# Robot vacuum with optional mopping

## Who and why
Flats and small houses with hard floors, rugs, pets and little free time. We sell online and ship by parcel. Every scratched, dead or hair-jammed robot comes back at our expense.

## Business
- 100,000 a year
- Middle price: it may look good, but every piece must earn its place

## Cleaning
- Sweeps along walls; leaves at most 25 mm unswept in a room corner
- 1 kPa of suction at the highest setting
- Holds 0.3 kg of dirt, at least 0.35 L; emptied without turning the robot over
- Must also take a mopping kit, up to 0.3 kg when full, fitted without tools. The kit is a separate project

## Size and movement
- Passes under furniture with 85 mm of room; at most 350 mm wide; at most 3 kg
- Turns round in a dead end no wider than 350 mm
- Crosses door sills and rug edges 10 mm high
- Touches furniture with less than 5 N
- Never drives off a stair; stops when lifted

## Power
- 14.4 V, about 30 W at the highest setting
- Runs 1.2 hours at the highest setting, 200 minutes at the lowest
- Full charge within 4 hours
- Battery passes UN 38.3, so that parcels may carry it

## Must fit
- Our present dock: 19 V, 1 A; two sprung contacts 78.6 mm apart, 54 mm behind the point where the robot's nose stops, rising to 11 mm above the floor
- Our present adapter, with a 5.5 x 2.1 mm plug

## Life at home and in the post
- Dust, hair and damp floors, indoors
- Survives a 0.8 m drop in its carton
- The owner changes brushes, filter and battery with one screwdriver

---

## What the brief comes down to

- Energy: 30 W × 1.2 h = 36 Wh. Four 18650 cells of 2.6 Ah give 14.4 V × 2.6 Ah = 37.4 Wh.
- Moving mass: 2.5 kg plus 0.3 kg of dirt or water, so 27 N.
- Drag on carpet, taken as 0.15 of the weight: 4.1 N, or 0.07 N m at each 65 mm wheel.
- Tipping: 0.3 kg in the rear, 86 mm behind the axle, pulls the nose up with 0.25 N m.

## A body that can turn in a dead end

| Choice | Taken | Rejected, and why |
|---|---|---|
| Outline | Round, 310 mm, wheels near the centre | Square nose: better in corners, but at 310 wide its corners sweep about 440 mm, and the dead end is 350 |
| Wheels | On sprung arms, 25 mm of drop | Fixed: a tyre hangs in the air when the belly rides on a sill |
| Dirt and water | One rear bay; bin or tank slides in | Bin from above: needs a lid through the top and leaves the tank no way to the floor |
| Fan | In the body | In the bin: needs contacts in the dusty, wet bay |
| Sweeping | Two side brushes | One: leaves the corners on one side |

The tyre sets the height: 65, 1.2 of room, a 2 mm roof, 0.1 of gap, 1.5 of cover, 0.2 of tape and 3 of glass make 73 mm. The 37 mm battery lies partly under the main board within that height.

Battery, board and wheel motors lie ahead of the axle, and a caster carries the nose. With a full bin that leaves too little margin, so two steel weights of 95 g stand 108 mm ahead of the axle and return 0.20 N m.

## Wheels that keep their grip

Each arm swings about its own motor's axis, so the leads only twist through 31 degrees; they have a loop there. A long tension spring pushes the tyre down with an estimated 6 N. The tyre carries about 10 N, so the arm rests on its upper stop on flat floor.

The 2 W motor gives 3.8 mN m at 5,000 rpm. Three spur stages, 58.8 to 1, at 70% efficiency make just over 0.15 N m and 85 rpm: twice the carpet's need, at 0.29 m/s. The peak is 0.5 N m. The tyre slips near 0.6 × 10 N × 32.5 mm = 0.20 N m, which spares the teeth unless something jams the wheel itself. What the teeth bear then, at the 1.3 A that the motor's bridge lets through, is still to be worked out; if it is too much, that limit must come down. Where the tread hooks a step, the tyre lifts its load at 10 N × 32.5 mm = 0.33 N m at most.

The tyre overhangs its 688 bearing by 8 mm. With the whole robot on one wheel that bearing sees about 45 N, well within its static rating of roughly 600 N.

## Getting dirt into the bin

- **Side brushes:** 77 mm in radius, 150 rpm, 0.03 N m, which is 0.4 N at the bristle tips. They sweep inward to a roller with 134 mm of vanes.
- **Roller:** eight soft TPE vanes collect less hair than bristles do. A 7 W motor and 5.95 to 1 give about 1,250 rpm and 0.045 N m, or 2.2 N at the tips. A sealed 6700 bearing carries the driven end. The roller doesn't float; that saves a moving duct.
- **Fan:** the 48 mm impeller at 15,000 rpm has a tip speed of 38 m/s; 0.6 × 1.2 × 38² is about 1 kPa. It needs 0.007 N m, or 11 W, from a 15 W unit.
- **Air path:** roller, port, bin, mesh, foam, pleated filter, flat duct, fan, side vent. A rubber flap shuts the dirt port when the fan stops.

## Touching furniture, and not falling

The bumper moves 4 mm back and 3 mm aside on two posts, and trips an optical switch on each side after about 2 mm. From the motors' 0.29 m/s the robot couldn't stop in the 2 mm that are left: braking at 3.5 m/s², near the tyres' grip, allows 0.12 m/s. On a damp floor with half the grip, 0.07 m/s takes 0.07² / (2 × 1.75) = 1.4 mm and leaves 0.6 mm, or 9 ms, for the switch and the software. So the software holds the top speed to 0.07 m/s. Four infrared sensors look ahead through a dark window and slow it further before a touch; a fifth follows the wall.

The front cliff sensor looks down 36 mm ahead of the caster's contact. Even from 0.29 m/s, stopping would take 0.29² / (2 × 3.5) = 12 mm.

## Materials and processes at 100,000 a year

| Pieces | Material | Process |
|---|---|---|
| Chassis, panels, wheel covers, guard, ducts, bin trim and fascia | ABS | Injection moulding |
| Top cover, bumper | PC-ABS | Injection moulding |
| Bin shell, floor and catch; window; start button | PC | Injection moulding |
| Wheel arms, roller gear case | PA6-GF30 | Injection moulding |
| Gears behind the motors' brass pinions | Acetal against PA6 | Injection moulding |
| Caster fork and wheel, bin roller, release button | Acetal | Injection moulding |
| Tyres, vanes, brush hubs | TPE | Overmoulding |
| Charging pads; bumper spring | Nickelled brass; 301 steel | Stamping |
| Caster stem | C10C steel | Cold heading |
| Nose weights | S235 steel | Sawn and drilled |
| Gaskets, filter foam | Foam | Die cutting |

This volume pays for moulds with few slides. Walls are mostly 1.5 to 2 mm with 0.6 degrees of draft. Where mould halves shut across an opening, its edge leans 3 degrees.

Motors, fan, sensors, bearings, glass and the battery pack are bought. The pack comes with its protection board, and its maker must supply the UN 38.3 report.

## Leads

Most bundles run from sockets on the board's edges. Plugs that look alike share one pin-out, so a swapped plug does no electrical damage. The right brush motor's leads cross, because both gearmotors are alike and must turn against each other.

## Building and opening it

1. On its back: charging pads, caster, wheel arms, wheel covers.
2. Upright: springs, brush motors, weights, roller drive, fan, ducts, main board, side panels and bin.
3. The bumper drops over its posts and is plugged in; the top cover closes it.
4. On its back again: cover screws, bumper strip, battery, roller, guard, side brushes.

The owner needs one screw for a side brush, two latches for the roller, and two screws and a plug for the battery. The caster pulls out for cleaning, and the filter pulls down out of the open bin.

## Check against the brief

| Target | Verdict |
|---|---|
| 85 high, 350 wide, 3 kg | Met: 73, 310, 2.5 kg |
| Turn in 350 mm | Met by the body, which sweeps 323 mm about its axle; the soft bristles reach 45 mm beyond it |
| Corner, 25 mm | Met with the bumper against both walls: 18 mm. At 10 mm from the side wall it is already about 25, so how closely it follows walls is to be tested. If it can't stay closer, the bristles must be longer |
| 0.35 L, 0.3 kg | Met by volume: about 0.3 L below the filter and 0.1 L round it; how well dirt fills the upper part is to be tested. The 0.3 kg weighs 3 N, and the floor's catch lets go at an estimated 15 N |
| Emptied without turning over | Met: the bin slides out to the rear |
| Mopping kit | The bay takes it as it takes the bin, without tools, and 0.3 kg is no more than the dirt alone; to be tested with the kit |
| 1 kPa | Missed by what the ducts take: their losses are still to be measured and aren't in the estimate, which only just reaches 1 kPa. A faster fan is needed, by as much as they take; the run time leaves 37.4 / 1.2 − 30 = 1.2 W for it, or 5% more pressure, as power grows with the cube of the speed. If the ducts take more, the pack needs 3 Ah cells, which leave 43.2 / 1.2 − 30 = 6 W and charge in 3 / 0.83 = 3.6 h plus the taper. That may overrun the 4 h, so the charging current must then be worked out anew, within the dock's 19 W |
| 1.2 h; 200 min | 37.4 / 30 = 1.25 h when new, little margin. The 2.4 A reckoned for full power would be 34.6 W, and last only 1.1 h. So the draw at 0.07 m/s must be measured with the faster fan, and above 31 W the pack needs the 3 Ah cells; the lowest setting must average 11.2 W. To be tested |
| Charge in 4 h | 2.6 / 0.83 A = 3.1 h plus the taper; to be tested |
| 10 mm sill | To be tested, from a standstill on a square edge. The 25 mm caster wheel, carrying 5 N, would need 4.9 × 5 = 25 N by itself, while the tyres grip with 12 N. So the fork's nose, 5 mm above the floor, slopes at 30 degrees and slides up the edge first. With a friction of 0.3 that takes (0.59 + 0.3) / (1 − 0.59 × 0.3) × 5 = 5.4 N, and the wheel climbs only the last 5 mm, with 1.33 × 5 = 7 N. By friction alone the tyres would need 23.5 / 22.5 = 1.04 and have 0.6, so grooves 3 mm wide and 2 mm deep cross the tread. A square edge sinks 1.5 mm into one, and the block above it steps on to the sill with 10 N × 23.5 mm = 0.24 N m, within the motor's peak. The edge then bears the tyre only 48.4 − 23.5 = 25 mm behind the arm's pivot. There 10 N × 25 mm = 0.25 N m can't hold the arm up against the spring's 6 N × 48.4 mm = 0.29 N m, so the arm can drop and trip its switch. Driving forwards, the software therefore stops for that switch only after 1 s, or at once if a cliff sensor loses the floor too. On a worn, round edge or a rug's edge the blocks may slip; those and a bevel are to be tested too, and if they slip, the tread needs deeper grooves or a compound with more grip |
| 5 N touch | To be tested at the top speed of 0.07 m/s, at which the bumper meets a leg that the sensors miss. That speed costs sweeping time: in lanes 0.2 m apart it covers 0.07 × 0.2 × 3,600 = 50 m² an hour, a quarter of what 0.29 m/s would. It also leaves no run-up to sills |
| Stairs, lifting | To be tested. Forwards, three sensors look down, and each wheel has a drop switch. Nothing looks down behind, so the software keeps the wheels on floor that the robot has just crossed. It backs at most 100 mm, along its own track, and turns on the spot only with 120 mm of that track behind the axle, as the tyres' circle is 102.5 + 9 = 112 mm in radius. Set down by hand, it first drives those 120 mm forwards, or stops and calls. Only out of the dock does it back further, by 200 mm, so the leaflet asks for 0.6 m of level floor in front of the dock |
| Dock and adapter | Met: 20 x 19.5 mm pads, 78.6 mm apart and 53.7 mm behind the nose, with lead-in ramps; at 8.6 mm above the floor they press the contacts down by 2.4 mm; 5.5 x 2.1 jack |
| Carton drop | To be tested; the 414 g glass top is the worry, and the carton's padding must be worked out for it |
| UN 38.3 | To be shown by the pack maker's report |
| Dust, hair, damp floors | To be tested |
| One screwdriver | Met: the side brushes' M2.5 screws take a size 1 cross, and so do the battery door's 2.9 mm screws; 2.2 mm screws there would take a size 0 |
| Middle price | Not costed, which must be done before release; glass and weights are the first savings to look at, then the four obstacle sensors, which have little left to slow at 0.07 m/s |

With a full bin the centre of mass is an estimated 10 mm ahead of the axle, and the nose lifts above about 2.4 m/s². The software must start gently. A small roller under the bin catches the tail on sills.

The model that follows doesn't have the faster fan yet, nor the 3 Ah cells that it may need. Release waits until the duct losses and the draw are measured, both are chosen and the robot is costed.

design.py (build123d, millimetres) builds the pieces and their assembly, and ends with product, the parts list, where each made piece names the folder of its shop programs. Its other words: bodies: what moves as one, the first standing still; joins: how the copies of a body hold; joints: a tree, each at 0 in the pose drawn; stops: copies that meet at the end of a range; couples: gears, screws, belts and cables; rolls: how it runs on the floor; springs: their two ends; cables: drawn only; order: each copy with the way it comes from, and how far; show: about six seconds of the product at work; along: threaded on before the wire is fixed; bends: pressed aside as the other moves; limbs: a latch, tab or flap that bends as part of its piece; yearly: how many are made in a year; spec: the ratings, loads, sizes and flows of such a product; drives: what moves each axis; tools: tool points with their payload. Part 1 of 4:

FILE: design.py
"""Round robot vacuum, 310 x 73, standing on its wheels, which hang down when it is lifted. The nose points to -y, its left side to +x.

The dust bin is fitted. The mopping tank that takes its place, the dock and the handset are accessories, and are left out.
"""
from functools import cache
from math import acos, asin, atan2, cos, degrees, dist, hypot, pi, radians, sin, tan

from build123d import *


# ---- Body
WALL = 2
DRAFT = 0.6
SHUT_OFF = 3  # lean of an edge along which the mould's halves shut on each other
COVE = WALL / 2  # radius of inside corners
HEIGHT = 73
BELLY = 10
DECK, CEILING, GLASS, TAPE = 69, 68.3, 3, 0.2  # underside of the top cover at its rim and under its glass
FLAT_R, RIM_R, BODY_R, BELLY_BLEND = 126, 143.4, 153, 20
RIM_Z, PARTING_Z, FLARE_Z = 20, 22.3, 32
BELLY_SECTORS = [(-48, 276, (141, 16)), (228, 30.5, (135, 12.5)), (258.5, 23, (134, BELLY)), (281.5, 30.5, (135, 12.5))]
SHOULDER = [(143, -3), (154, 6)]  # the rear rim steps out behind the bumper's ends
PANEL_SEAM, PANEL_END = 15, 39
SCREW_WELLS = [(58.7, -113.3), (135.5, 1), (96.3, 73)]
WELL_D, WELL_TOP = 8, 44
SMALL, LARGE = 2.2, 2.9  # self-tapping screws
PRESS, PIN_SEAT = 0.05, 1.98  # interference of bearings and stems in mouldings; hole of a 2 mm gear pin
FLOOR_RIBS, RIB_TOP = [(-91.5, 91.5, -8.6, -7.4), (-25.6, -24.4, -29.5, 4.5), (-0.6, 0.6, -29.5, 4.5), (39.4, 40.6, -56, 4.5)], 20
TIES = [(-63.5, -58, -58.2, -53.8, 51), (-11, 11, -133, -128, 25.5)]  # between walls that stand close
PANEL_LUGS, LUG_R, LUG_Z = (10, 36), 137, 24
TOP_PANEL_R = 134
BUTTON_AT, BUTTON_D, BUTTON_TRAVEL = (0, -90), 20, 0.25
BUTTON_PLAY, TACT_HEIGHT = 0.4, 3.1  # the button rests on its switch, clear of the cover
RECESS_ANGLE, RECESS_R, RECESS_Z = 26.5, 145, 40
VENT_ANGLE = 24

# ---- Bumper
BUMPER_AT, BUMPER_R, BUMPER_END, BUMPER_TRAVEL = (0, -2), 155, -8.5, 4
BUMPER_FLOAT = [(0, 0), (3, 2.5), (0, BUMPER_TRAVEL), (-3, 2.5)]  # where it can go: a push from the side also ramps it back
STRIP_R, STRIP_TOP = 146.5, 22
BUMPER_SCREWS = (-8, -59, -121, -172)
BUMPER_SCREW_R, BUMPER_BOSS_TOP = 149.8, 31
STRIP_HOLE, STRIP_COUNTERBORE, STRIP_SLOT = 2.8, 4.8, 0.5
WINDOW_HALF, WINDOW_Z = 105, (46, 60)
TAB_TOP, FRONT_TAB, SIDE_TAB, SIDE_TAB_R = 24.8, (-67, 5.4), (-17, 4.5), 149.6
NOSE_TAB = (16, -149.9)  # half its width, and its tip
POST_R, POST_ANGLE, POST_D, TONGUE_Z, TONGUE_T = 139, -45, 4, 53, 2  # a tongue of the bumper goes over a post on each side
TONGUE, BUMP_SCREW, BUMP_EAR = (-7, 9, -8.4, 4.9), (-5, -12.3), 1.6  # outward and rearward from the post
EYE_ANGLES, WALL_EYE_ANGLE, EYE_R, EYE_Z, EYE_SIZE, EYE_HOOD = (-53, -76, -104, -127), -162, 152.4, 53, (6, 14, 5.6), (1.1, 11, 3.6)  # infrared sensors
LEAF_T, LEAF_R, LEAF_Y, LEAF_Z, LEAF_SCREW_Y = 0.3, 2.4, -143.6, 45, -124
LEAF_W, LEAF_ROOT, LEAF_ARM, LEAF_SWEEP = 8, 10, 37.5, 5

# ---- Drive wheels
TRACK, TYRE_D, TYRE_W, TREAD_BLOCKS, TREAD_GROOVE, HUB_D = 205, 65, 18, 26, (2, 3), 57  # depth and width of each groove
PIVOT_Y, PIVOT_Z, ARM_LENGTH, ARM_DROP = -44, 30, 48.5, 31
ARM_X, CASE_DEPTH, PLATE = 112.3, 13, 1.8
SLEEVE_R, SLEEVE_LENGTH, SADDLE_X, CRADLE_TOP, TRUNNION_D = 14.2, 28, (85, 87.5), 24, 6
WHEEL_STAGES = [(0.5, 12, 46), (0.6, 12, 46), (0.7, 12, 48)]  # module, pinion, wheel: 58.8 to 1
SHIFT, BACKLASH = 0.35, 0.15
FIRST_GEAR_ANGLE, WHEEL_MOTOR_PITCH, ROLLER_MOTOR_PITCH = 35, 17, 16
CASE_EARS = [(29.5, -9.2), (-2, 14.8), (44, 20.4)]
WHEEL_WELL_X, WHEEL_WELL_Y, ARM_WELL = (92.3, 112.8), (-34.5, 38.3), (128.6, 24.7)
ARM_MOUTH_Y, ARM_STOP_Y = -35.5, -32.35
SPRING_X, SPRING_Z, SPRING_Y, SPRING_D, SPRING_WIRE, SPRING_HOOK = 120.5, 62, (-56, 34), 6.2, 0.6, 1.6
SPRING_PEG_D, SPRING_PEG_LEAN, BARB, BARB_Z = 3, 1, 1.2, (9.2, 11.2)
ARM_PLAY, THRUST_RIB, THRUST_RIB_Y, THRUST_R, THRUST_LEAD = 0.15, 1.2, 10.5, 12.6, 0.5
GEAR_HUB, THRUST_D, GATE_R = 7.2, 4.2, 3
GEAR_PIN, PIN_ROOM = 16, (-2.6, 14.2)  # ISO 2338 lets the pin be 0.5 longer; it is pressed in to a set height
DROP_SWITCH_AT, SWITCH_PITCH = (102, -28.1, 61.5), 6.5
WHEEL_COVER = [(68.3, -67), (150, -67), (150, -34.5), (92.3, -34.5), (92.3, -24.3), (68.3, -24.3)]
WHEEL_COVER_SCREWS = [(86, -62.3, BELLY + 1), (73.3, -30.5, BELLY + 1), (130.4, -52.5, 18)]

# ---- Caster, charging pads, cliff sensors, side brushes, battery
CASTER_AT, CASTER_WELL_D, CASTER_ROOF, CASTER_D, CASTER_W, CASTER_TRAIL, CASTER_TURN = (0, -108), 45, 36.3, 25, 20, 7, -45
STEM_D, BUSH_D, BUSH_TOP, STEM_COLLAR, STEM_FOOT = 4, 7, 46.1, (7, 1.2), 6
GRIP_D, GRIP_WIRE, GRIP_GROOVE = 4.5, 0.45, (3.2, 0.7)  # the ring that lets the caster pull out for cleaning
PAD_AT, PAD_SIZE, PAD_R, PAD_T, PLINTH_Z, PAD_TAB, PAD_FOLD = (39.3, -103.3), (20, 19.5), 2, 0.4, 9, 5, 2.5
CLIFF_ANGLES, CLIFF_R, CLIFF_SEAT = (-90, -34.5, -145.5), 137, 19
BRUSH_AT, BRUSH_R, BRUSH_HUB_D, BRUSH_ARM, BRUSH_Z, BRUSH_TURNS = (89.5, -88.5), 77, 23, 26, 7, (-74.5, -75.5)
BOSS_R, BOSS_Z, BOSS_RIM = 31, 9, 8.3
HUB_Z, FELT = 4.7, (17, 9.6, 0.5)  # the side brushes' ground clearance, and the washers that keep hair off their shafts
GEARMOTOR_EARS, GEARMOTOR_Z = [(34, 0), (12, 17), (12, -17)], 18
DOOR = [(-66.5, -26.7), (-66.5, -64.5), (-42, -83.7), (32, -83.7), (32, -26.7)]
DOOR_SCREWS, DOOR_TABS = [(-44, -76), (22, -76)], (-45, 10)
DOOR_GATE_Y = -77
LABEL = (-63, 28.3, -66.5, -29.8)
BATTERY_AT, BATTERY_SIZE = (-21, -50.3, BELLY + WALL), (71, 37, 37)
BATTERY_PAD, BATTERY_SOCKET_AT = (60, 14, 3), (22, -60.5, 36)
WEIGHT_D, WEIGHT_Z = 25, (21, 46)  # two weights keep the nose down when the bin is full

# ---- Roller head
ROLLER_Y, ROLLER_Z, ROLLER_D, VANES_X, VANES, VANE_TWIST = 26.5, 19.5, 40, (-66, 69), 8, 45  # the vanes reach 0.5 past the floor, which bends their tips 2.5 aside
VANE_ROOT_R, VANE_ROOT, VANE_TIP = 12.6, 4, 1.4  # half a vane's thickness, in degrees
TROUGH_X, TROUGH_R, THROAT_X, THROAT_TOP = (-74.5, 77.5), 21.3, (-21, 33), 39
GUARD, GUARD_Z, MOUTH = (-76.5, 88.7, 2.5, 60.3), 6, (-71.3, 73, 7, 45.8)
GUARD_SCREWS, GUARD_SCREW_Y, GUARD_TABS, LATCHES = (-59.2, -19.3, 30.8, 70.7), 52.2, (-45, 57), (-38, 49.8)
SCRAPER_X = (-65.5, 72.2)
CHEEK_AT, CHEEK_R, CHEEK_TOP = (ROLLER_Y, 23.1), 14.6, 16
SCRAPER = [(49.4, 8), (49.4, 10.1), (47.6, 10.1), (47.6, 9.5), (45.2, 9.5), (39.2, 0.4), (39.4, 0), (40, 0), (45.6, 8)]  # its thin lip rides on the floor
ROLLER_STAGES, ROLLER_DRIVE_X, ROLLER_DRIVE_ANGLE = [(0.7, 12, 42), (0.7, 20, 34)], -76.8, 50  # 5.95 to 1
DRIVE_PLATE, DRIVE_DEPTH, DRIVE_EARS = 1.6, 10, [(-5.2, 20.2), (16, -3.5), (24.6, 43.4)]
DRIVE_FEET = [(-82, -16.5, 47), (-82, 46, 22)]
CAP_BLOCK = (16, 12, 12.3)  # the bearing cap's block, which keys it in the chassis
CAP_ROOF, CLAMP_ROOF, LATCH_ROOF = ROLLER_Z + CAP_BLOCK[1] / 2 + 0.05, 15, 22.5  # of the chassis' pockets for the cap, the clamp strip and the latches
DRIVE_BEARING = (0.5, 4.5)  # faces of the 6700 bearing at the roller's driven end
PEG = 6  # the roller's square drive

# ---- Fan, ducts and bin
FAN_AT, FAN_R, FAN_Z, FAN_EARS, FAN_EAR_R = (48, -16), 30, (43, 56), (180, -75, -5), 36
FAN_EAR, FAN_PAD, FAN_PAD_FITTED = 2, 2, 1.7  # each ear floats between two rubber pads
DUCT_Z, DUCT_WALL, DUCT_HALF, DUCT_MOUTH_Y, DUCT_EARS = (57, 68), 1.5, 45, 60, [(-25, 26.5), (56, 43)]
EXHAUST = [(61.5, 14), (82.5, 14), (88, 30), (88, 41), (132, 41), (121, 72), (100, 61), (78, 61), (61.5, 44)]
EXHAUST_Z, EXHAUST_EAR = (43, 64.5), (108, 71)
BAY = [(85.8, 61.5), (91.8, 97), (98, 102)]
BAY_WALL_Y, RUNNER_Z = (56.6, 59.2), 20.2
BIN_FRONT, BIN_R, BIN_FLANGE_R, BIN_TOP, BIN_PULL = 62.6, 136, 140, 67.4, 110  # the bin can be pushed 1 past its latch
BIN_RIB, BIN_PLAY = (79.4, 80.6, 64, 100), 0.3  # a rib of the top cover over each side of the bin, and the play under it
FILTER_HALF, FILTER_REAR, FILTER_Z, OUTLET_Z = 65, 105, 43, (58.6, 64.4)
HINGE_X, HINGE_AT, KNUCKLE_X, KNUCKLE_D, HINGE_PIN_X = 63.3, (67.2, BELLY + WALL), (71, 83.3), 4.6, 74
CATCH_LEDGE, SKIRT_Z = BIN_R + 1.2, 27
INLET_Z, INLET_FOAM, OUTLET_FOAM = (21, THROAT_TOP - 0.2), (4, 5.5), (3, 4)  # width and thickness of each gasket
FLAP_T, FLAP_LEAN, FLAP_LAP, FLAP_STRIP, FLAP_SWING = 0.5, 5, 1, 4.5, 55
LIP_INSET, LIP_TOP, LID_SEAL_T, LID_SEAL_Z = 4.6, 19.3, 3.5, (15.3, 15.8, 16.6)
BIN_ROLLER_AT, BIN_ROLLER_D, BIN_ROLLER_W = (112, 11), 9, 19
CATCH_SCREW, FASCIA_SCREW, FASCIA_Z, FASCIA_TOP = (25.2, 120), (60, 124.8), 64.5, DECK - 1
CATCH_T, CATCH_SEAT, CATCH_BOSS, CATCH_SLIDE = 1.6, BELLY + 0.4, (6.6, BELLY + 1.6), 1.3  # the screws' heads lie sunk in the plate
RELEASE_Y, RELEASE_TRAVEL, RELEASE_SEAT, RELEASE_ROOF, RELEASE_COIL = 144.2, 2.5, 38, 69.2, (4, 0.4)
RELEASE_HALF, RELEASE_PAD, RELEASE_TOOTH, GUIDE_FOOT, GUIDE_PLAY = (20.6, 3.4), 12, (14.5, 19), 45, 0.15

# ---- Boards
BOARD_T = 1.6
MAIN_Z, MAIN_HALF, MAIN_REAR, MAIN_R, MAIN_BAY = 55, 68, -50, 136, (31, -120)
MAIN_HOLES = [(38, -121), (-38, -121), (40, -57), (-63.5, -56)]
KEY_BOARD, KEY_BOARD_Z, KEY_HOLES = (40, 24), 61.2, [(16, 0), (-16, 0)]
EYE_BOARD, EYE_BOARD_AT = (38, 13), (0, -148, 53)
SIDES = {"left": 1, "right": -1}
SOCKETS = {  # side-entry JST sockets of the main board: the middle of each mouth, and the way that it faces
    **{name: (x, MAIN_REAR, 90) for name, x in (("jack", -52), ("power switch", -41), ("battery", -22), ("roller", -6), ("fan", 7))},
    **{f"{side} {name}": (way * MAIN_HALF, y, 90 - 90 * way) for side, way in SIDES.items() for name, y in (("drop", -64), ("wheel", -74.5), ("brush", -88), ("cliff", -98))},
    **{name: (x, MAIN_BAY[1], -90) for name, x in (("right bump", -25), ("bumper", -12.5), ("pads", -1), ("front cliff", 8), ("left bump", 25))},
    "button": (29, -105, 180),
}


# ---- Sketches and features that the pieces share
def polar(r, angle, about=(0, 0)):
    return about[0] + r * cos(radians(angle)), about[1] + r * sin(radians(angle))


def bearing_to(a, b):
    return degrees(atan2(b[1] - a[1], b[0] - a[0]))


def paired(places):
    """Each place on the left, then each on the right."""
    return [(side * p[0], *p[1:]) for side in (1, -1) for p in places]


def poly(points, r=0):
    with BuildSketch() as s:
        Polygon(*points, align=None)
        if r:
            fillet(s.vertices(), r)
    return s.sketch


def rect(x0, x1, y0, y1, r=0):
    return poly([(x0, y0), (x1, y0), (x1, y1), (x0, y1)], r)


def discs(places, d):
    with BuildSketch() as s:
        with Locations(*[p[:2] for p in places]):
            Circle(d / 2)
    return s.sketch


def disc(d, at=(0, 0)):
    return discs([at], d)


def hexagon(across_flats):
    with BuildSketch() as s:
        RegularPolygon(across_flats / 2, 6, major_radius=False)
    return s.sketch


def grown(sketch, by):
    with BuildSketch() as s:
        add(sketch)
        if by:
            offset(amount=by, kind=Kind.INTERSECTION)
    return s.sketch


def section(points):
    """A closed outline; a point with a third item "arc" is the middle of an arc between its neighbours."""
    edges = []
    for before, here, after in zip(points[-1:] + points, points, points[1:] + points[:1]):
        if len(here) == 3:
            edges.append(Edge.make_three_point_arc(before, here[:2], after))
        elif len(after) == 2:
            edges.append(Edge.make_line(here, after))
    with BuildSketch() as s:
        add(Face(Wire(edges)))
    return s.sketch


def bend(before, at, after, r):
    """The three points of a section that round its corner between two others."""
    a, b = ((Vector(p) - Vector(at)).normalized() for p in (before, after))
    half = radians(a.get_angle(b) / 2)
    start, middle, end = (tuple(Vector(at) + way * r)[:2] for way in (a / tan(half), (a + b).normalized() * (1 / sin(half) - 1), b / tan(half)))
    return [start, (*middle, "arc"), end]


def prism(sketch, z0, z1, taper=DRAFT):
    """The sketch at z0, extruded to z1; it narrows on the way by the taper."""
    with BuildPart() as p:
        extrude(sketch.moved(Pos(0, 0, z0)), amount=z1 - z0, dir=(0, 0, 1))
    neutral = Plane((0, 0, z0), z_dir=(0, 0, 1 if z1 > z0 else -1))
    return [s.draft([f for f in s.faces() if abs(f.normal_at().Z) < 0.5], neutral, taper) if taper else s for s in p.solids()]


def pad(sketch, z0, z1, taper=DRAFT):
    add(prism(sketch, z0, z1, taper))


def pocket(sketch, z0, z1, taper=DRAFT):
    add(prism(sketch, z0, z1, taper), mode=Mode.SUBTRACT)


def bore(places, d, z0, z1):
    pocket(discs(places, d), z0, z1, 0)


def fit_bore(places, d, mouth, end, lead=0.4):
    """Seats of bearings and pins, with a lead-in chamfer at the mouth."""
    way = 1 if end > mouth else -1
    for at in places:
        cut(turned([(0, mouth), (d / 2 + lead, mouth), (d / 2, mouth + way * lead), (d / 2, end), (0, end)], at=at))


def edges_at(piece, z, within):
    """The edges that lie at this height, near the axis."""
    return [e for e in piece.edges().filter_by_position(Axis.Z, z - 0.01, z + 0.01) if all(abs(v.Z - z) < 0.01 and hypot(v.X, v.Y) < within for v in e.vertices())]


def inside_corners(piece, least=3):
    """The edges, at least so long, in which two faces meet in a sharp inside corner."""
    sides = {}
    for face in piece.faces():
        for edge in face.edges():
            sides.setdefault(edge, []).append((edge, face))
    corners = ShapeList()
    for (edge, first), (_, second) in (pair for edge, pair in sides.items() if len(pair) == 2 and edge.length >= least):
        a, b = first.normal_at(edge @ 0.5), second.normal_at(edge @ 0.5)
        if a.get_angle(b) > 50 and a.cross(b).dot(edge % 0.5) < 0:
            corners.append(edge)
    return corners


def level(z):
    """A filter for the edges that lie at this height."""
    return lambda edge: all(abs((edge @ t).Z - z) < 0.01 for t in (0, 0.5, 1))


def eased(solids, z, r=COVE):
    """The solids, with their edges at this height rounded."""
    return [s.fillet(r, s.edges().filter_by(level(z))) for s in solids]


def footed(solids, z=BELLY + WALL, r=COVE):
    """The solids, each on a patch of the floor at this height, and rounded into it."""
    feet = []
    for s in solids:
        box = s.bounding_box()
        stood = s.fuse(*prism(rect(box.min.X - 2 * r, box.max.X + 2 * r, box.min.Y - 2 * r, box.max.Y + 2 * r), z, z - r / 2, 0)).solid()
        feet.append(stood.fillet(r, inside_corners(stood, 0.1).filter_by(level(z))))
    return feet


def cored(places, d, z0, z1):
    """Pilot holes for self-tapping screws of this size, on tapered pins that enter at z0."""
    pocket(discs(places, pilot(d)), z0, z1, 0.55)


def cut(solids):
    add(solids, mode=Mode.SUBTRACT)


def trim(solids):
    add(solids, mode=Mode.INTERSECT)


def turned(points, start=0, sweep=360, at=(0, 0)):
    """An (r, z) section revolved about an upright axis."""
    with BuildPart() as p:
        revolve((Plane.XZ * section(points)).face(), Axis.Z, sweep)
    return [p.solid().moved(Location((*at, 0), start))]


def across(sketch, x0, x1):
    """A (y, z) sketch extruded along x."""
    return [s.moved(Plane.YZ.location) for s in prism(sketch, x0, x1, 0)]


def along(sketch, y0, y1):
    """An (x, z) sketch extruded along y."""
    return [s.moved(Plane.XZ.location) for s in prism(sketch, -y1, -y0, 0)]


def common(solids, limit):
    with BuildPart() as p:
        add(solids)
        trim(limit)
    return list(p.solids())


def both(solids):
    return [*solids, *(s.mirror(Plane.YZ) for s in solids)]


def placed(solids, *places):
    return [s.moved(place) for place in places for s in solids]


def mirrored(piece, about=Plane.YZ):
    with BuildPart() as p:
        add(piece)
        mirror(about=about, mode=Mode.REPLACE)
    return p.part


def vault(x0, x1, y0, y1, top, r, cove=0, taper=DRAFT):
    """A drafted well that opens downward, with its two upper edges along x rounded, and a cove round each end wall."""
    with BuildPart() as p:
        pad(rect(x0, x1, y0, y1), BELLY - 5, top, taper)
        fillet(p.faces().sort_by(Axis.Z)[-1].edges().filter_by(Axis.X), r)
        if cove:
            ends = p.faces().sort_by(Axis.X)
            fillet([e for e in ends[0].edges() + ends[-1].edges() if e.center().Z > BELLY], cove)
    return list(p.solids())


def pilot(d):
    return round(0.8 * d, 1)


def clearance(d):
    return d + 0.3


def gear(module, teeth, shift):
    """Involute spur teeth, 20 degrees, with a tooth on +x."""
    pitch = module * teeth / 2
    base, tip, root = pitch * cos(radians(20)), pitch + module * (1 + shift), pitch - module * (1.25 - shift)
    involute = lambda r: tan(a := acos(min(base / r, 1))) - a
    half = lambda r: degrees((pi / 2 + 2 * shift * tan(radians(20)) - BACKLASH / 2) / teeth + involute(pitch) - involute(r))
    low = max(base, root) if base > root + 0.1 else root
    middle = (low + tip) / 2
    points = []
    for k in range(teeth):
        flank = lambda way: [polar(r, k * 360 / teeth + way * half(r)) + mark for r, mark in ((root, ()), (low, ()), (middle, ("arc",)), (tip, ()))][low == root:]
        points += flank(-1) + flank(1)[::-1]
    return section(points)


def centres(stage):
    return stage[0] * (stage[1] + stage[2]) / 2


def tip_radius(stage):
    return stage[0] * (stage[2] / 2 + 1 - SHIFT)


def pinion(stage):
    return gear(stage[0], stage[1], SHIFT)


def wheel(stage):
    return gear(stage[0], stage[2], -SHIFT)


def phases(stages, shafts):
    """How far each shaft is turned so that its teeth mesh, from the motor to the output."""
    turns = [0]
    for stage, small, large in zip(stages[::-1], shafts[-2::-1], shafts[::-1]):
        way = bearing_to(large, small)
        turns.insert(0, way + 180 + (180 + (way - turns[0]) * stage[2]) / stage[1])
    return turns


# ---- Places worked out from the sizes
ARM_RISE = degrees(pi / 2 - acos((TYRE_D / 2 - PIVOT_Z) / ARM_LENGTH))
FIRST_GEAR = polar(centres(WHEEL_STAGES[0]), FIRST_GEAR_ANGLE)
AXLE = (ARM_LENGTH, 0)
SPAN, NEAR, FAR = dist(FIRST_GEAR, AXLE), centres(WHEEL_STAGES[1]), centres(WHEEL_STAGES[2])
SECOND_GEAR = polar(NEAR, bearing_to(FIRST_GEAR, AXLE) + degrees(acos((SPAN**2 + NEAR**2 - FAR**2) / (2 * SPAN * NEAR))), FIRST_GEAR)
WHEEL_SHAFTS = [(0, 0), FIRST_GEAR, SECOND_GEAR, AXLE]
WHEEL_ROOMS = [11.4] + [tip_radius(stage) + 0.7 for stage in WHEEL_STAGES]
WHEEL_MOTOR_HOLES = [polar(WHEEL_MOTOR_PITCH / 2, FIRST_GEAR_ANGLE + way) for way in (90, -90)]
ARM_ROOF = PIVOT_Z + polar(hypot(*SECOND_GEAR), bearing_to((0, 0), SECOND_GEAR) + ARM_RISE)[1] + WHEEL_ROOMS[2] + 1.62
ROLLER_SHAFTS = [polar(r, ROLLER_DRIVE_ANGLE) for r in (sum(map(centres, ROLLER_STAGES)), centres(ROLLER_STAGES[1]), 0)]
ROLLER_ROOMS = [11.2] + [tip_radius(stage) + 0.7 for stage in ROLLER_STAGES]
ROLLER_MOTOR_HOLES = [polar(ROLLER_MOTOR_PITCH / 2, ROLLER_DRIVE_ANGLE + way, ROLLER_SHAFTS[0]) for way in (90, -90)]
FAN_SCREWS = [polar(FAN_EAR_R, angle, FAN_AT) for angle in FAN_EARS]
GEARMOTOR_SCREWS = paired([(BRUSH_AT[0] - u, BRUSH_AT[1] + v) for u, v in GEARMOTOR_EARS])
PANEL_SCREWS = [polar(LUG_R, angle) for angle in PANEL_LUGS]
STRIP_SCREWS = [polar(BUMPER_SCREW_R, angle, BUMPER_AT) for angle in BUMPER_SCREWS]
CLIFF_PLACES = [Location((*polar(CLIFF_R, angle), 0), angle + 90) for angle in CLIFF_ANGLES]
RECESS_PLACE = Rot(0, 0, 180 - RECESS_ANGLE)
POST_AT = polar(POST_R, POST_ANGLE)
POST_PLACE = Location((*POST_AT, 0), POST_ANGLE)
BUMP_SCREWS = paired([tuple((POST_PLACE * Pos(*BUMP_SCREW)).position)[:2]])
EYE_PLACES = [Location((*polar(EYE_R, angle, BUMPER_AT), EYE_Z), angle) for angle in (*EYE_ANGLES, WALL_EYE_ANGLE)]


def on_arm(y, z, drop=0):
    """A point of the robot's side view, in the frame of a wheel arm that has dropped so far."""
    return polar(dist((y, z), (PIVOT_Y, PIVOT_Z)), bearing_to((PIVOT_Y, PIVOT_Z), (y, z)) - ARM_RISE + drop)


# ---- Chassis
def blend(t):
    """The round between the flat of the belly and its rear slope, t inside the skin."""
    r, z = BELLY_SECTORS[0][2]
    slope = bearing_to((FLAT_R, BELLY), (r, z))
    centre = (FLAT_R - BELLY_BLEND * tan(radians(slope / 2)), BELLY + BELLY_BLEND)
    return [(centre[0], BELLY + t), (*polar(BELLY_BLEND - t, slope / 2 - 90, centre), "arc"), polar(BELLY_BLEND - t, slope - 90, centre)]


@cache
def tub(t):
    """The belly and rim as a solid, t inside the skin."""
    with BuildPart() as p:
        rim = [(RIM_R - 0.2 - 1.2 * t, RIM_Z + 0.25 * t), (RIM_R - 1.3 * t, PARTING_Z), (RIM_R - 0.5 - 0.8 * t, DECK), (RIM_R - 0.5 - 0.8 * t, DECK + t), (0, DECK + t)]
        for start, sweep, (r, z) in BELLY_SECTORS:
            edge = blend(t) if sweep > 180 else [(FLAT_R - 0.2 * t, BELLY + t)]
            knee = [(r - 0.6 * t, z + 0.9 * t), rim[0]]
            if t == WALL:  # the sharper of the two is rounded inside
                knee = bend(edge[-1], *knee, WALL) + knee[1:] if sweep > 180 else knee[:1] + bend(*knee, rim[1], WALL)
            add(turned([(0, BELLY + t), *edge, *knee, *rim[1:3 + bool(t)], rim[4]], start, sweep))
        dish = [(0, BOSS_Z + t), (BRUSH_ARM + 0.5 - 0.3 * t, BOSS_Z + t), (BRUSH_ARM + 1.5 - 0.3 * t, BOSS_RIM + t), (BOSS_R - 2.7 - 0.3 * t, BOSS_RIM + t)]
        boss = turned([*dish, (BOSS_R + 8.8 - 0.3 * t, BELLY + 5.5 + t), (0, BELLY + 5.5 + t)], at=BRUSH_AT)
        add(both(common(boss, turned([(0, 6), (132 - 1.3 * t, 6), (142 - 1.3 * t, RIM_Z), (0, RIM_Z)]))))
    return list(p.solids())


@cache
def wells(t):
    """All that is sunk into the belly from below, grown by t."""
    floor, ledge, to_bay = BELLY - 5, BELLY + WALL + t, BAY_WALL_Y[0] + 0.4 + t / 2
    r, seat = SLEEVE_R + 0.7 + t, CAP_BLOCK[0] / 2 + 0.3 + t
    tunnel = section([(PIVOT_Y - r - 0.3, floor), (PIVOT_Y + r + 0.3, floor), (PIVOT_Y + r, PIVOT_Z), (PIVOT_Y, PIVOT_Z + r, "arc"), (PIVOT_Y - r, PIVOT_Z)])
    roofed = lambda plan, top: eased(prism(plan, floor, top + t), top + t, COVE + t)
    stood = footed if t == WALL else list  # their outer walls are rounded into the floor
    hood = roofed(rect(ARM_X - 1.6 - t, ARM_WELL[0] + t, PIVOT_Y, ARM_WELL[1] + t, 1.8 + t), ARM_ROOF)
    side = [
        *stood(vault(WHEEL_WELL_X[0] - t, WHEEL_WELL_X[1] + t, WHEEL_WELL_Y[0] - t, WHEEL_WELL_Y[1] + t, TYRE_D + 1.2 + t, 28 + t, COVE + t)),
        *common(stood(hood), prism(rect(100, 140, ARM_MOUTH_Y - t / 2, 40), floor, DECK)),
        *across(tunnel, SADDLE_X[0] - 2.5 - t / 4, ARM_X + t / 4),
        *common(prism(grown(poly(WHEEL_COVER), t), floor, ledge, 0), prism(rect(60, ARM_X - 1.5, -80, -20), 0, 20, 0)),
        *prism(discs(SCREW_WELLS, WELL_D + 2 * t), floor, WELL_TOP + t),
    ]
    x, y, z = BATTERY_AT
    return [
        *both(side),
        *stood(vault(TROUGH_X[0] - t, TROUGH_X[1] + t, ROLLER_Y - TROUGH_R - t, ROLLER_Y + TROUGH_R + t, ROLLER_Z + 21 + t, 20.8 + t, COVE + t)),
        *stood(prism(rect(70, 88.5 + 1.5 * t, ROLLER_Y - seat, ROLLER_Y + seat), floor, CAP_ROOF + t)),  # seat of the bearing cap
        *prism(rect(THROAT_X[0] - t, THROAT_X[1] + t, ROLLER_Y, to_bay), floor, THROAT_TOP + t),
        *prism(rect(-66 - t, 75 + t / 2, 40, to_bay), floor, CLAMP_ROOF + t),  # room for the clamp strip
        *[s for latch in LATCHES for s in prism(rect(latch - 11 - t, latch + 11 + t, 52.8 - t, to_bay), floor, LATCH_ROOF + t)],
        *prism(grown(poly(DOOR), t), floor, ledge, 0),
        *roofed(rect(x - 36.5 - t, x + 36.5 + t, y - 19.4 - t, y + 19.4 + t, 1.8 + t), z + BATTERY_SIZE[2] + 0.7 * BATTERY_PAD[2]),
        *roofed(rect(x, BATTERY_SOCKET_AT[0] + 6.5 + t, y - 19.4 - t, y + 19.4 + t, 1.8 + t), BATTERY_SOCKET_AT[2] - WALL),  # room for the battery's lead
        *stood(roofed(disc(CASTER_WELL_D + 2 * t, CASTER_AT), CASTER_ROOF)),
    ]


def bay_plan(by=0):
    left = [(BAY[0][0] + by, BAY[0][1] - by), (BAY[1][0] + by, BAY[1][1]), (BAY[2][0] + by, BAY[2][1]), (BAY[2][0] + by, 170)]
    return poly(left + [(-x, y) for x, y in left[::-1]])


@cache
def latch_windows(rear):
    """For the guard's latches, through the floor and the bay's wall as far back as this."""
    return [s for x in LATCHES for s in prism(rect(x - 10.8, x + 10.8, 55, rear), BELLY - 5, 22.3)]


def openings():
    """The ways through floor and wells that the mould forms from below."""
    floor = BELLY - 5
    side = [
        *prism(rect(76.5, SADDLE_X[0], PIVOT_Y - 15, PIVOT_Y + 15), floor, BELLY + 2 * WALL),  # the motor's tail
        *prism(rect(WHEEL_WELL_X[0] - 1, WHEEL_WELL_X[0] + 1, PIVOT_Y, WHEEL_COVER[-1][1]), floor, BELLY + WALL, 0),  # the cover's rebate runs out into the wheel's well
        *common(prism(poly(WHEEL_COVER), 8, RIM_Z, SHUT_OFF), prism(poly([(104, -80), (160, -80), (160, -20), (110, -20), (110, -61.7), (104, -61.7)]), 8, 30, SHUT_OFF)),
        *across(section([(PIVOT_Y - 3.3, 19), (PIVOT_Y + 3.3, 19), (PIVOT_Y + 3.1, PIVOT_Z), (PIVOT_Y, PIVOT_Z + 3.1, "arc"), (PIVOT_Y - 3.1, PIVOT_Z)]), ARM_X + 14, ARM_X + 20.6),
    ]
    return [
        *both(side),
        *vault(TROUGH_X[0] - 3.1, TROUGH_X[0] + 2.5, ROLLER_Y - 7.8, ROLLER_Y + 7.8, ROLLER_Z + 6.8, 6, taper=SHUT_OFF),  # the roller's drive peg
        *latch_windows(BAY_WALL_Y[1] + 0.2),
        *[s for x in GUARD_TABS for s in prism(rect(x - 6, x + 6, GUARD[2] - 0.55, 7.5), floor, 16.5, SHUT_OFF)],
        *[s for x in DOOR_TABS for s in prism(rect(x - 5.5, x + 5.5, DOOR[0][1] - 5.5, DOOR[0][1] - 0.05), floor, 14.5)],
        *placed(prism(rect(-11.5, 11.5, -2.6, 2.6), floor, CLIFF_SEAT + 0.5) + prism(rect(-2.5, 2.5, 2, 3.6), floor, CLIFF_SEAT - WALL), *CLIFF_PLACES),
    ]


def arm_windows():
    """The open ends of each arm's hood, tunnel and trunnion saddle. They lean, for the mould's halves shut across them."""
    rear = ARM_STOP_Y - (ARM_ROOF - RIM_Z) * tan(radians(SHUT_OFF))
    inner, outer, front, nose = ARM_X - 4, ARM_WELL[0] + WALL + 0.4, PIVOT_Y - 18, ARM_MOUTH_Y - 1.5
    return both([
        *prism(poly([(inner, front), (ARM_X + 1.2, front), (ARM_X + 1.2, nose), (outer, nose), (outer, rear), (inner, rear)]), RIM_Z, ARM_ROOF + 4, -SHUT_OFF),  # the arm and its spring lug
        *prism(rect(ARM_X, ARM_X + 15.4, PIVOT_Y - 12, ARM_MOUTH_Y), RIM_Z, PIVOT_Z + 6, -SHUT_OFF),  # its trunnion
        *prism(rect(81, SADDLE_X[0] - 2, PIVOT_Y - 17.5, PIVOT_Y + 17.5), BELLY + 2 * WALL, PIVOT_Z + 18, -SHUT_OFF),  # the motor's tail
    ])


def dirt_port(y0, y1):
    return along(rect(THROAT_X[0] + 0.5, THROAT_X[1] - 0.5, *INLET_Z, 1), y0, y1)


CHASSIS_BOSSES = [  # places, top, screw
    (MAIN_HOLES, MAIN_Z, SMALL),
    (FAN_SCREWS, FAN_Z[0] + FAN_EAR + FAN_PAD_FITTED, SMALL),
    (GEARMOTOR_SCREWS, GEARMOTOR_Z, SMALL),
    (BUMP_SCREWS, TONGUE_Z - BUMP_EAR / 2, SMALL),
    (DUCT_EARS, DUCT_Z[0], SMALL),
    ([EXHAUST_EAR], EXHAUST_Z[1] - DUCT_WALL, SMALL),
    *[([(x, y)], z, SMALL) for x, y, z in DRIVE_FEET],
    (paired(PANEL_SCREWS), LUG_Z, SMALL),
    ([(0, LEAF_SCREW_Y)], LEAF_Z, SMALL),
]


def chassis_walls():
    """Walls, ribs and bosses that stand inside the chassis."""
    base = BELLY - 4
    (x0, y0), (x1, y1), (x2, y2) = BAY
    x, y, z = DROP_SWITCH_AT
    switch_posts = [(x - SWITCH_PITCH / 2, y), (x + SWITCH_PITCH / 2, y)]
    web = without(without(rect(-3, 3, -1.8, SPRING_Y[1] - ARM_WELL[1] - WALL), rect(1.1, 9, 0, 12, COVE)), rect(-9, -1.1, 0, 12, COVE))  # from the hood to the spring's post
    side = [
        # side wall of the bin bay, and the ribs that the bin slides on
        *prism(poly([(x0 + 2.6, BAY_WALL_Y[0] + 0.1), (x0 + 5.2, BAY_WALL_Y[0] + 0.1), (x1 + 5.8, y1 - 2), (x2 + 6, y2 - 2), (x2 + 3.4, y2), (x1 + 3.3, y1 - 1)]), BELLY, DECK - 1, 0.55),
        *[s for y in (69, 81, 93) for s in prism(rect(80, x0 + 4.5 + (y - y0) * (x1 - x0) / (y1 - y0), y - 1, y + 1), RUNNER_Z - 0.1, base, -DRAFT)],
        # saddle of the arm's trunnion, with the wheel cover's outer screw
        *prism(rect(ARM_X + 15, 140, -55.5, PIVOT_Y), 26, base, -DRAFT),
        *prism(rect(ARM_X + 14.9, 141, PIVOT_Y - 5, PIVOT_Y + 5), PIVOT_Z + 5.2, base, -DRAFT),
        # posts of the drop switch and of the suspension spring
        *prism(discs(switch_posts, 4), z, 44, -DRAFT),
        *prism(discs(switch_posts, 2.04), z - 1, z + 5, 0),
        *prism(disc(3, (SPRING_X, SPRING_Y[1])), SPRING_Z + 4, base, -DRAFT),
        *placed(prism(web, BELLY - 5, ARM_ROOF - 1.5), Pos(SPRING_X, ARM_WELL[1] + WALL)),
        *prism(rect(SPRING_X - 0.6, SPRING_X + 0.6, SPRING_Y[1], SPRING_Y[1] + 4), SPRING_Z - 0.5, base, -DRAFT),
        # stand of a nose weight
        *prism(disc(LARGE + 3, PAD_AT), WEIGHT_Z[0], base, -DRAFT),
        *placed(prism(rect(-11, 11, -0.55, 0.55), WEIGHT_Z[0], base, -DRAFT), Location(PAD_AT, 45), Location(PAD_AT, -45)),
        # column under the bumper's post, tied to the rim
        *placed(prism(disc(POST_D + 0.1), TONGUE_Z - TONGUE_T / 2, base, -DRAFT) + prism(rect(0, 3.4, -1, 1), TONGUE_Z - TONGUE_T / 2, base, -DRAFT), POST_PLACE),
        # tie of the middle screw well to the hood and the rim
        *prism(rect(ARM_WELL[0] + 1, RIM_R, SCREW_WELLS[1][1] - 5, SCREW_WELLS[1][1] + 5), WELL_TOP + 1.5, base, -DRAFT),
    ]
    return [
        *both(side),
        *footed(prism(rect(-x0 - 4, x0 + 4, *BAY_WALL_Y), BELLY, DECK - 1, 0.55), r=0.8),
        *[s for places, top, d in CHASSIS_BOSSES for s in prism(discs(places, d + 2.8), top, base, -DRAFT)],
        *prism(discs(DOOR_SCREWS, LARGE + 2.8), 22.3, base, -DRAFT),
        *prism(discs(paired(WHEEL_COVER_SCREWS[:2]), 5), 19.3, base, -DRAFT),
        *prism(disc(BUSH_D + 4, CASTER_AT), BUSH_TOP - 0.3, CASTER_ROOF, -DRAFT),
        *placed(prism(rect(-13.8, 13.8, -5, 5), 26, base, -DRAFT), *CLIFF_PLACES),
        *footed([s for x0, x1, y0, y1 in FLOOR_RIBS for s in prism(rect(x0, x1, y0, y1), RIB_TOP, base, -DRAFT)], r=0.6),
        *placed(prism(rect(-4.6, 4.6, -0.55, 0.55), FAN_Z[0] - FAN_PAD_FITTED, base, -DRAFT), *[Location(at, turn) for at in FAN_SCREWS for turn in (45, -45)]),
        *[s for *plan, top in TIES for s in prism(rect(*plan), top, base, -DRAFT)],
    ]


def chassis_notches():
    """What the mould forms from above: the bin bay, notches in the walls, and the cliff sensors' seats."""
    top = DECK + 1
    rim = turned([(139.9, RIM_Z), (150, RIM_Z), (150, top), (139.4, top)], 0, 45)
    return [
        *prism(bay_plan(), BELLY - 1, top, -DRAFT),
        *both(common(rim, prism(poly([(130, 7), (160, 7), (160, 100), polar(160, PANEL_END), polar(130, PANEL_END)]), RIM_Z - 1, top + 1, -DRAFT))),  # side panels
        *both(placed(prism(rect(-1, 6, -9.3, 9.6), TONGUE_Z - TONGUE_T / 2, top, -DRAFT), POST_PLACE)),  # the bumper's tongues rest in these
        *prism(rect(-21, 21, -146, -138), LEAF_Z - 2, top, -DRAFT),  # leaf spring, and the bumper board's plugs
        *prism(rect(-DUCT_HALF - 3, DUCT_HALF + 3, 55, 60), DUCT_Z[0] - 2, top, -DRAFT),  # suction duct
        *prism(rect(68, 95, 55, 61.5), EXHAUST_Z[0], top, -DRAFT),  # exhaust duct
        *prism(discs(paired(SCREW_WELLS[2:]), 6.4), WELL_TOP + WALL, top, -DRAFT),  # the top cover's rear bosses
        *placed(prism(rect(-12.05, 12.05, -3.25, 3.25), CLIFF_SEAT, 27, -DRAFT), *CLIFF_PLACES),
        *[s for x in DOOR_TABS for s in prism(rect(x - 5.6, x + 5.6, -27.5, -23), BELLY + WALL, 15, 0)],
    ]


def gate_reliefs():
    """Inside the rebates of the battery door and the wheel covers, where their gates lie."""
    relief = lambda x, y: prism(rect(x - 0.7, x + 0.7, y - 4, y + 4), BELLY + WALL / 2 - 0.1, BELLY + 2 * WALL + 1, -SHUT_OFF)
    return relief(DOOR[-1][0], DOOR_GATE_Y) + both(relief(WHEEL_COVER[0][0], PIVOT_Y))


def chassis_holes():
    x, y = PAD_AT
    half = PAD_SIZE[1] / 2
    drill = lambda places, d, z0, z1: prism(discs(places, d), z0, z1, 0)
    return [
        *prism(rect(-90, ROLLER_DRIVE_X + 0.2, ROLLER_Y - 13.3, ROLLER_Y + 13.3), BELLY - 1, BELLY + WALL + 2 * COVE, 0),  # the roller's gear case
        *placed(prism(rect(-4.1, 4.1, -6.9, 6.9), -WALL - 1, 1, 0), Pos(*BATTERY_SOCKET_AT)),
        *dirt_port(BAY_WALL_Y[0] - 0.3, BAY_WALL_Y[1] + 1),
        *common(latch_windows(BAY[0][1]), prism(bay_plan(WALL + 1), BELLY + WALL, LATCH_ROOF, 0)),  # flat ledges for the latches' barbs
        *[s for way in (1, -1) for s in both(prism(rect(x - PAD_TAB / 2 - 0.2, x + PAD_TAB / 2 + 0.2, y + way * (half + 0.2), y + way * (half + 1.3)), 8, 13, 0))],
        *drill(paired([BRUSH_AT]), 10, BOSS_Z - 1, BOSS_Z + 3),
        *drill(paired([PAD_AT]), pilot(LARGE), BELLY + WALL, WEIGHT_Z[0] + 1),
        *drill([CASTER_AT], BUSH_D, CASTER_ROOF - 1, BUSH_TOP),
        *drill(paired(SCREW_WELLS), clearance(LARGE), WELL_TOP - 1, WELL_TOP + 3),
        *[s for places, top, d in CHASSIS_BOSSES for s in prism(discs(places, pilot(d)), top + 0.5, top - (5 * d if top > 30 and top != LEAF_Z else 5.7 + (top == LEAF_Z) * 1.3), 0.55)],
        *drill(DOOR_SCREWS, pilot(LARGE), BELLY, 21.1),
        *drill(paired(WHEEL_COVER_SCREWS[:2]), pilot(SMALL), BELLY, 18.1),
        *drill(paired(WHEEL_COVER_SCREWS[2:]), pilot(SMALL), RIM_Z - 1, 25.1),
    ]


@cache
def make_chassis():
    x, y = PAD_AT
    r = SLEEVE_R - 0.05
    arch = lambda r, foot: [(PIVOT_Y - r - foot, 25), (PIVOT_Y - r, PIVOT_Z), (PIVOT_Y, PIVOT_Z + r, "arc"), (PIVOT_Y + r, PIVOT_Z), (PIVOT_Y + r + foot, 25)]
    with BuildPart() as room:
        add(tub(WALL))
        cut(wells(WALL) + chassis_walls())
    with BuildPart() as p:
        add(tub(0))
        # plinth and lead-in ramp of each charging pad
        add(both(prism(rect(x - 13, x + 13, y - 13, y + 12.5, 3), BELLY + 1, PLINTH_Z, 20)))
        ramp = across(poly([(y - 12, PLINTH_Z), (y - 12, BELLY + 6), (y - 26, BELLY + 6), (y - 26, BELLY + 1.6)]), x - 12, x + 12)
        add(both(common(ramp, prism(rect(x - 10.4, x + 10.4, y - 27, y), BELLY + 6, PLINTH_Z - 1, 10))))
        pad(discs(paired([BRUSH_AT]), FELT[0] + 1), BOSS_Z + 0.5, BOSS_RIM, 0)  # seats of the felt washers
        # tabs that hold the bumper's strip down
        pad(rect(-NOSE_TAB[0], *NOSE_TAB, -141.5), PARTING_Z, TAB_TOP, 0)
        reach = BUMPER_R - WALL - 0.6
        add(both(turned([(140, PARTING_Z), (reach, PARTING_Z), (reach, TAB_TOP), (140, TAB_TOP)], *FRONT_TAB, (0, BUMPER_AT[1] + BUMPER_TRAVEL))))
        add(both(turned([(140, PARTING_Z), (SIDE_TAB_R, PARTING_Z), (SIDE_TAB_R, TAB_TOP), (140, TAB_TOP)], *SIDE_TAB)))
        cut(wells(0) + openings())
        cut(list(room.solids()))
        # saddle of each arm's motor sleeve
        add(both(across(section(arch(r, 0.1) + arch(r + 1.8, 0)[::-1]), SADDLE_X[0] - 2, SADDLE_X[1])))
        cut(arm_windows() + gate_reliefs() + chassis_notches() + chassis_holes())
        # the long inside corners that are left: on the wells' roofs, at their flanks, and where walls and ribs meet
        flank = lambda e, x: abs(abs((e @ 0.5).X) - x) < 0.4
        roofs = (BELLY + WALL, LATCH_ROOF, CAP_ROOF, CASTER_ROOF, THROAT_TOP, ARM_ROOF)
        fillet([e for e in inside_corners(p.part, 20) if any(level(z + WALL)(e) for z in roofs)], 0.8)
        fillet([e for e in inside_corners(p.part, 30) if level(CLAMP_ROOF + WALL)(e) or level(TAB_TOP)(e)], 0.8)
        fillet([e for e in inside_corners(p.part, 10) if flank(e, WHEEL_WELL_X[0] - WALL) and e.center().Y < 0], 0.8)
        fillet([e for e in inside_corners(p.part, 15) if flank(e, ARM_WELL[0] + WALL) and e.center().Y > ARM_STOP_Y], 0.6)
        fillet([e for e in inside_corners(p.part, 30) if abs((e % 0.5).Z) > 0.99 and BAY_WALL_Y[1] - 1 < e.center().Y < BAY[2][1] - 1], 0.6)
        fillet([e for e in inside_corners(p.part, 20) if any(flank(e, abs(x) + WALL) for x in THROAT_X) and e.center().Y > ROLLER_Y], 0.6)
        # posts of the bumper
        post, foot = POST_D / 2, TONGUE_Z - TONGUE_T / 2
        add(both(turned([(0, foot), (post, foot), (post, foot + 3), (post - 0.8, foot + 4.5), (0, foot + 4.5)], at=POST_AT)))
    return p.part


def make_battery_door():
    with BuildPart() as p:
        pad(grown(poly(DOOR), -0.25), BELLY, BELLY + WALL, 0)
        rear = DOOR[0][1] - 0.25
        for x in DOOR_TABS:  # hooked tabs
            add(across(poly([(rear - 1.5, 11), (rear, 11), (rear, 12.1), (rear + 3, 12.1), (rear + 3, 13.2), (rear + 2.3, 13.8), (rear - 1.5, 13.8)]), x - 5, x + 5))
        bore(DOOR_SCREWS, clearance(LARGE), BELLY, BELLY + WALL)
        bore(DOOR_SCREWS, 6.2, BELLY, BELLY + 1)
    return p.part


def make_nose_weight():
    return ring(WEIGHT_D, clearance(LARGE), WEIGHT_Z[1] - WEIGHT_Z[0])


def make_label():
    with BuildPart() as p:
        pad(rect(*LABEL, 2), 0, 0.2, 0)
    return p.part

def make_left_wheel_cover():
    with BuildPart() as p:
        add(tub(0))
        trim(prism(grown(poly(WHEEL_COVER), -0.3), BELLY - 5, RIM_Z))
        trim(prism(grown(poly([(60, WHEEL_COVER[0][1]), *WHEEL_COVER[1:-1], (60, WHEEL_COVER[-1][1])]), -0.3), 8, RIM_Z, SHUT_OFF))  # its edges lean with the chassis' opening
        cut(tub(WALL))
        pocket(rect(103, ARM_X - 1.7, -62.3, -55), BELLY + WALL, RIM_Z, 0)
        (x0, y0, _), _, (x2, y2, z2) = WHEEL_COVER_SCREWS
        pad(disc(7, (x0, y0)), BELLY + WALL, BOSS_Z + 1, -DRAFT)
        add(common(prism(disc(6.6, (x2, y2)), RIM_Z, BELLY, -DRAFT), tub(0.5)))
        # cradles of the arm's sleeve and trunnion
        pad(rect(SADDLE_X[0], SADDLE_X[1], PIVOT_Y - 12.5, PIVOT_Y + 12.5), BELLY + 1, CRADLE_TOP)
        add(common(prism(rect(ARM_X + 16.2, ARM_X + 19.8, PIVOT_Y - 2.8, PIVOT_Y + 2.8), BELLY, PIVOT_Z - 1.8), tub(0.5)))
        # two thrust ribs at the end of the sleeve and one at the arm's lid, each with a lead-in
        inner, outer, half, seat = ARM_X - SLEEVE_LENGTH - ARM_PLAY, ARM_X + CASE_DEPTH + WALL + ARM_PLAY, THRUST_RIB / 2, SLEEVE_R - 0.05
        for y in (PIVOT_Y - THRUST_RIB_Y, PIVOT_Y + THRUST_RIB_Y):
            pad(rect(inner - 2.5, SADDLE_X[0] + 1, y - half, y + half), BELLY + 1, CRADLE_TOP)
        rib = prism(rect(outer, outer + 2, PIVOT_Y - half, PIVOT_Y + half), BELLY, CRADLE_TOP)[0]
        rib = rib.chamfer(THRUST_LEAD, None, rib.edges().filter_by(level(CRADLE_TOP)).sort_by(Axis.X)[:1])
        cut(across(disc(2 * SLEEVE_R - 1, (PIVOT_Y, PIVOT_Z)), outer - 1, outer + ARM_PLAY))  # the outer screw's boss stands back from the lid
        add(common([rib], tub(0.5)))
        # seats of the sleeve and the trunnion
        sleeve = [(0, inner - 3), (THRUST_R, inner - 3), (THRUST_R, inner - THRUST_LEAD), (THRUST_R + THRUST_LEAD, inner), (seat, inner), (seat, SADDLE_X[1] + 1), (0, SADDLE_X[1] + 1)]
        cut(placed(turned(sleeve, 180), Pos(0, PIVOT_Y, PIVOT_Z) * Rot(0, 90, 0)))
        cut(across(disc(TRUNNION_D + 0.2, (PIVOT_Y, PIVOT_Z)), ARM_X + 15, ARM_X + 21))
        for x, y, z in WHEEL_COVER_SCREWS:
            bore([(x, y)], clearance(SMALL), 5, RIM_Z + 1)
            pocket(disc(4.6, (x, y)), z, 5, -DRAFT)
    return p.part


def make_right_wheel_cover():
    return mirrored(make_left_wheel_cover())


PAD_RISE = BELLY + WALL - PLINTH_Z + PAD_T
PAD_TIP = PAD_RISE - PAD_T + 1.5 * PAD_T * pi / 2 + PAD_FOLD


def pad_strip(folded):
    """A charging pad: flat face down, its two tabs folded over the floor or still straight."""
    half, t, top = PAD_SIZE[1] / 2, PAD_T, PAD_RISE
    with BuildPart() as p:
        pad(rect(-PAD_SIZE[0] / 2, PAD_SIZE[0] / 2, -half, half, PAD_R), 0, t, 0)
        rise = [(half, 0), (*polar(2 * t, -45, (half, 2 * t)), "arc"), (half + 2 * t, 2 * t)]
        back = [(half + t, 2 * t), (*polar(t, -45, (half, 2 * t)), "arc"), (half, t)]
        knee = (half, top - t)
        fold = [(half + 2 * t, top - t), (*polar(2 * t, 45, knee), "arc"), (half, top + t), (half - PAD_FOLD, top + t), (half - PAD_FOLD, top), (half, top), (*polar(t, 45, knee), "arc"), (half + t, top - t)]
        tab = across(section(rise + (fold if folded else [(half + 2 * t, PAD_TIP), (half + t, PAD_TIP)]) + back), -PAD_TAB / 2, PAD_TAB / 2)
        add(placed(tab, Rot(0, 0, 0), Rot(0, 0, 180)))
    return p.part


def make_charging_pad():
    return pad_strip(True)


# ---- Top cover and side panels
def make_top_cover():
    lid = lambda r, edge: turned([(0, CEILING), (TOP_PANEL_R + 1, CEILING), (TOP_PANEL_R + 1.6, DECK), (r, DECK), (r - 0.3 * edge, HEIGHT - 1.15, "arc"), (r - edge, HEIGHT), (TOP_PANEL_R, HEIGHT), (TOP_PANEL_R, HEIGHT - GLASS - TAPE), (0, HEIGHT - GLASS - TAPE)])
    behind = SHOULDER + [(160, 6), (160, 160)]
    with BuildPart() as p:
        add(lid(RIM_R - 0.4, 3.5))
        add(common(lid(BODY_R, 4.5), prism(poly(behind + [(-x, y) for x, y in behind[::-1]]), DECK - 1, HEIGHT + 1, 2)))
        # the rear rim is cored out; the bin's teeth catch in it
        cut(common(turned([(TOP_PANEL_R + 2.2, DECK - 1), (148.5, DECK - 1), (148.5, DECK + WALL), (TOP_PANEL_R + 2.2, DECK + WALL)], 5, 170), prism(rect(-160, 160, 0, RELEASE_Y + 1.3), 60, 80, 0)))
        pocket(rect(-RELEASE_PAD - 0.6, RELEASE_PAD + 0.6, RELEASE_Y - 4.5, 160), DECK - 1, HEIGHT + 1, -1)
        for start in (-64, -146):  # lips that locate it in the rim
            add(turned([(139.5, DECK - 3), (141, DECK - 3), (141.1, DECK + 1), (139.4, DECK + 1)], start, 30))
        # lips that back the side panels, and studs that keep the drop switches on their posts
        add(both(turned([(149.4, DECK - 3), (BODY_R - WALL - 0.3, DECK - 3), (BODY_R - WALL - 0.1, DECK + 0.5), (149.2, DECK + 0.5)], PANEL_LUGS[0] + 2, PANEL_LUGS[1] - PANEL_LUGS[0] - 4)))
        pad(discs(paired([(DROP_SWITCH_AT[0], DROP_SWITCH_AT[1] - 2)]), 2.5), DROP_SWITCH_AT[2] + 6, DECK, -DRAFT)
        # ribs hold the bin's nose down, so that its tail can't sag and slip the latch
        add(both(prism(rect(*BIN_RIB), BIN_TOP + BIN_PLAY, DECK, -DRAFT)))
        pad(discs(paired(SCREW_WELLS), 5.8), WELL_TOP + WALL, DECK + 0.5, -DRAFT)
        cored(paired(SCREW_WELLS), LARGE, WELL_TOP + WALL, DECK - 5)
        posts = [(BUTTON_AT[0] + x, BUTTON_AT[1] + y) for x, y in KEY_HOLES]
        pad(discs(posts, 5), KEY_BOARD_Z + BOARD_T, DECK + 0.5, -DRAFT)
        bore(posts, pilot(SMALL), KEY_BOARD_Z, CEILING + 0.3)
        bore([BUTTON_AT], BUTTON_D + 0.5, DECK - 1, HEIGHT)
    return p.part


def make_top_glass():
    with BuildPart() as p:
        with BuildSketch():
            Circle(TOP_PANEL_R - 1)
            with Locations(BUTTON_AT):
                Circle(BUTTON_D / 2 + 1, mode=Mode.SUBTRACT)
        extrude(amount=GLASS)
        chamfer(p.edges().group_by(Axis.Z)[-1], 0.3)
    return p.part


def make_glass_tape():
    return ring(2 * TOP_PANEL_R - 4, 2 * TOP_PANEL_R - 44, TAPE)


def make_start_button():
    """Translucent, so that the lamps shine through it."""
    r, top, tip, flange = BUTTON_D / 2, HEIGHT - CEILING, KEY_BOARD_Z + BOARD_T + TACT_HEIGHT - CEILING, -BUTTON_PLAY
    with BuildPart() as p:
        add(turned([(0, tip), (1.7, tip), (1.8, 3), (r - 1.6, 3), (r - 1.5, flange - 1.2), (r + 1.5, flange - 1.2), (r + 1.5, flange), (r, flange), (r - 0.05, top - 0.5), (r - 0.5, top), (0, top)]))
    return p.part


def flare(t, top, inner=None):
    """The rear rim's section, t inside the skin: it flares out from the belly to its full radius."""
    inner = inner or RIM_R + 0.3
    return [(inner, RIM_Z + t * 1.1), (RIM_R + 1.6 - 0.4 * t, RIM_Z + t * 1.1), (150.4 - 0.8 * t, 25 + 0.6 * t, "arc"), (BODY_R - 0.7 - t, FLARE_Z), (BODY_R - t, top), (inner - 0.5, top)]


def panel_plan(t, end):
    (x0, y0), (x1, y1) = SHOULDER
    return poly([(x0 - 22, y0 - 18 + 1.3 * t), (x1 + 11, y1 + 9 + 1.3 * t), polar(180, end), polar(115, end)])


@cache
def panel_skin(t):
    return common(turned(flare(t, DECK + t, 130 if t else None), -20, 70), prism(panel_plan(t, PANEL_END - 0.2 + t), DECK + t, RIM_Z - 1))


def side_panel():
    with BuildPart() as p:
        add(panel_skin(0))
        cut(panel_skin(WALL))
        lug = poly([(LUG_R - 2.8, LUG_Z), (RIM_R + 0.1, LUG_Z), (RIM_R + 0.15, RIM_Z + 1.5), (145.5, RIM_Z + 1.5), (149.2, LUG_Z + WALL), (LUG_R - 2.8, LUG_Z + WALL)])
        # a rib runs up from each lug, and its tip catches behind the top cover's rim
        rib = poly([(145, LUG_Z + 1), (148.8, LUG_Z + 1), (150.3, 27.5), (151.4, FLARE_Z), (152, DECK), (148.3, DECK), (148.2, DECK + 1.7), (145, DECK + 1.7)])
        bracket = common(along(lug, -4, 4), prism(rect(130, 155, -2.8, 2.8), RIM_Z, FLARE_Z)) + common(along(rib, -2, 2), prism(rect(145.2, 155, -1.05, 1.05), LUG_Z, HEIGHT, 0.55))
        add(placed(bracket, *[Rot(0, 0, angle) for angle in PANEL_LUGS]))
        fillet([e for e in inside_corners(p.part) if e.center().Z > LUG_Z + WALL + 1], 0.8)  # the ribs' roots and the shoulder
        bore(PANEL_SCREWS, clearance(SMALL), LUG_Z - 1, LUG_Z + 3)
        seam = turned([*flare(0.4, DECK + 1, RIM_R)[:5], (160, DECK + 1), (160, RIM_Z - 1), (RIM_R, RIM_Z - 1)], PANEL_SEAM - 2, 4)
        cut(common(seam, placed(prism(rect(140, 158, -0.2, 0.2), DECK + 0.5, RIM_Z - 0.5, -0.55), Rot(0, 0, PANEL_SEAM))))
    return p.part
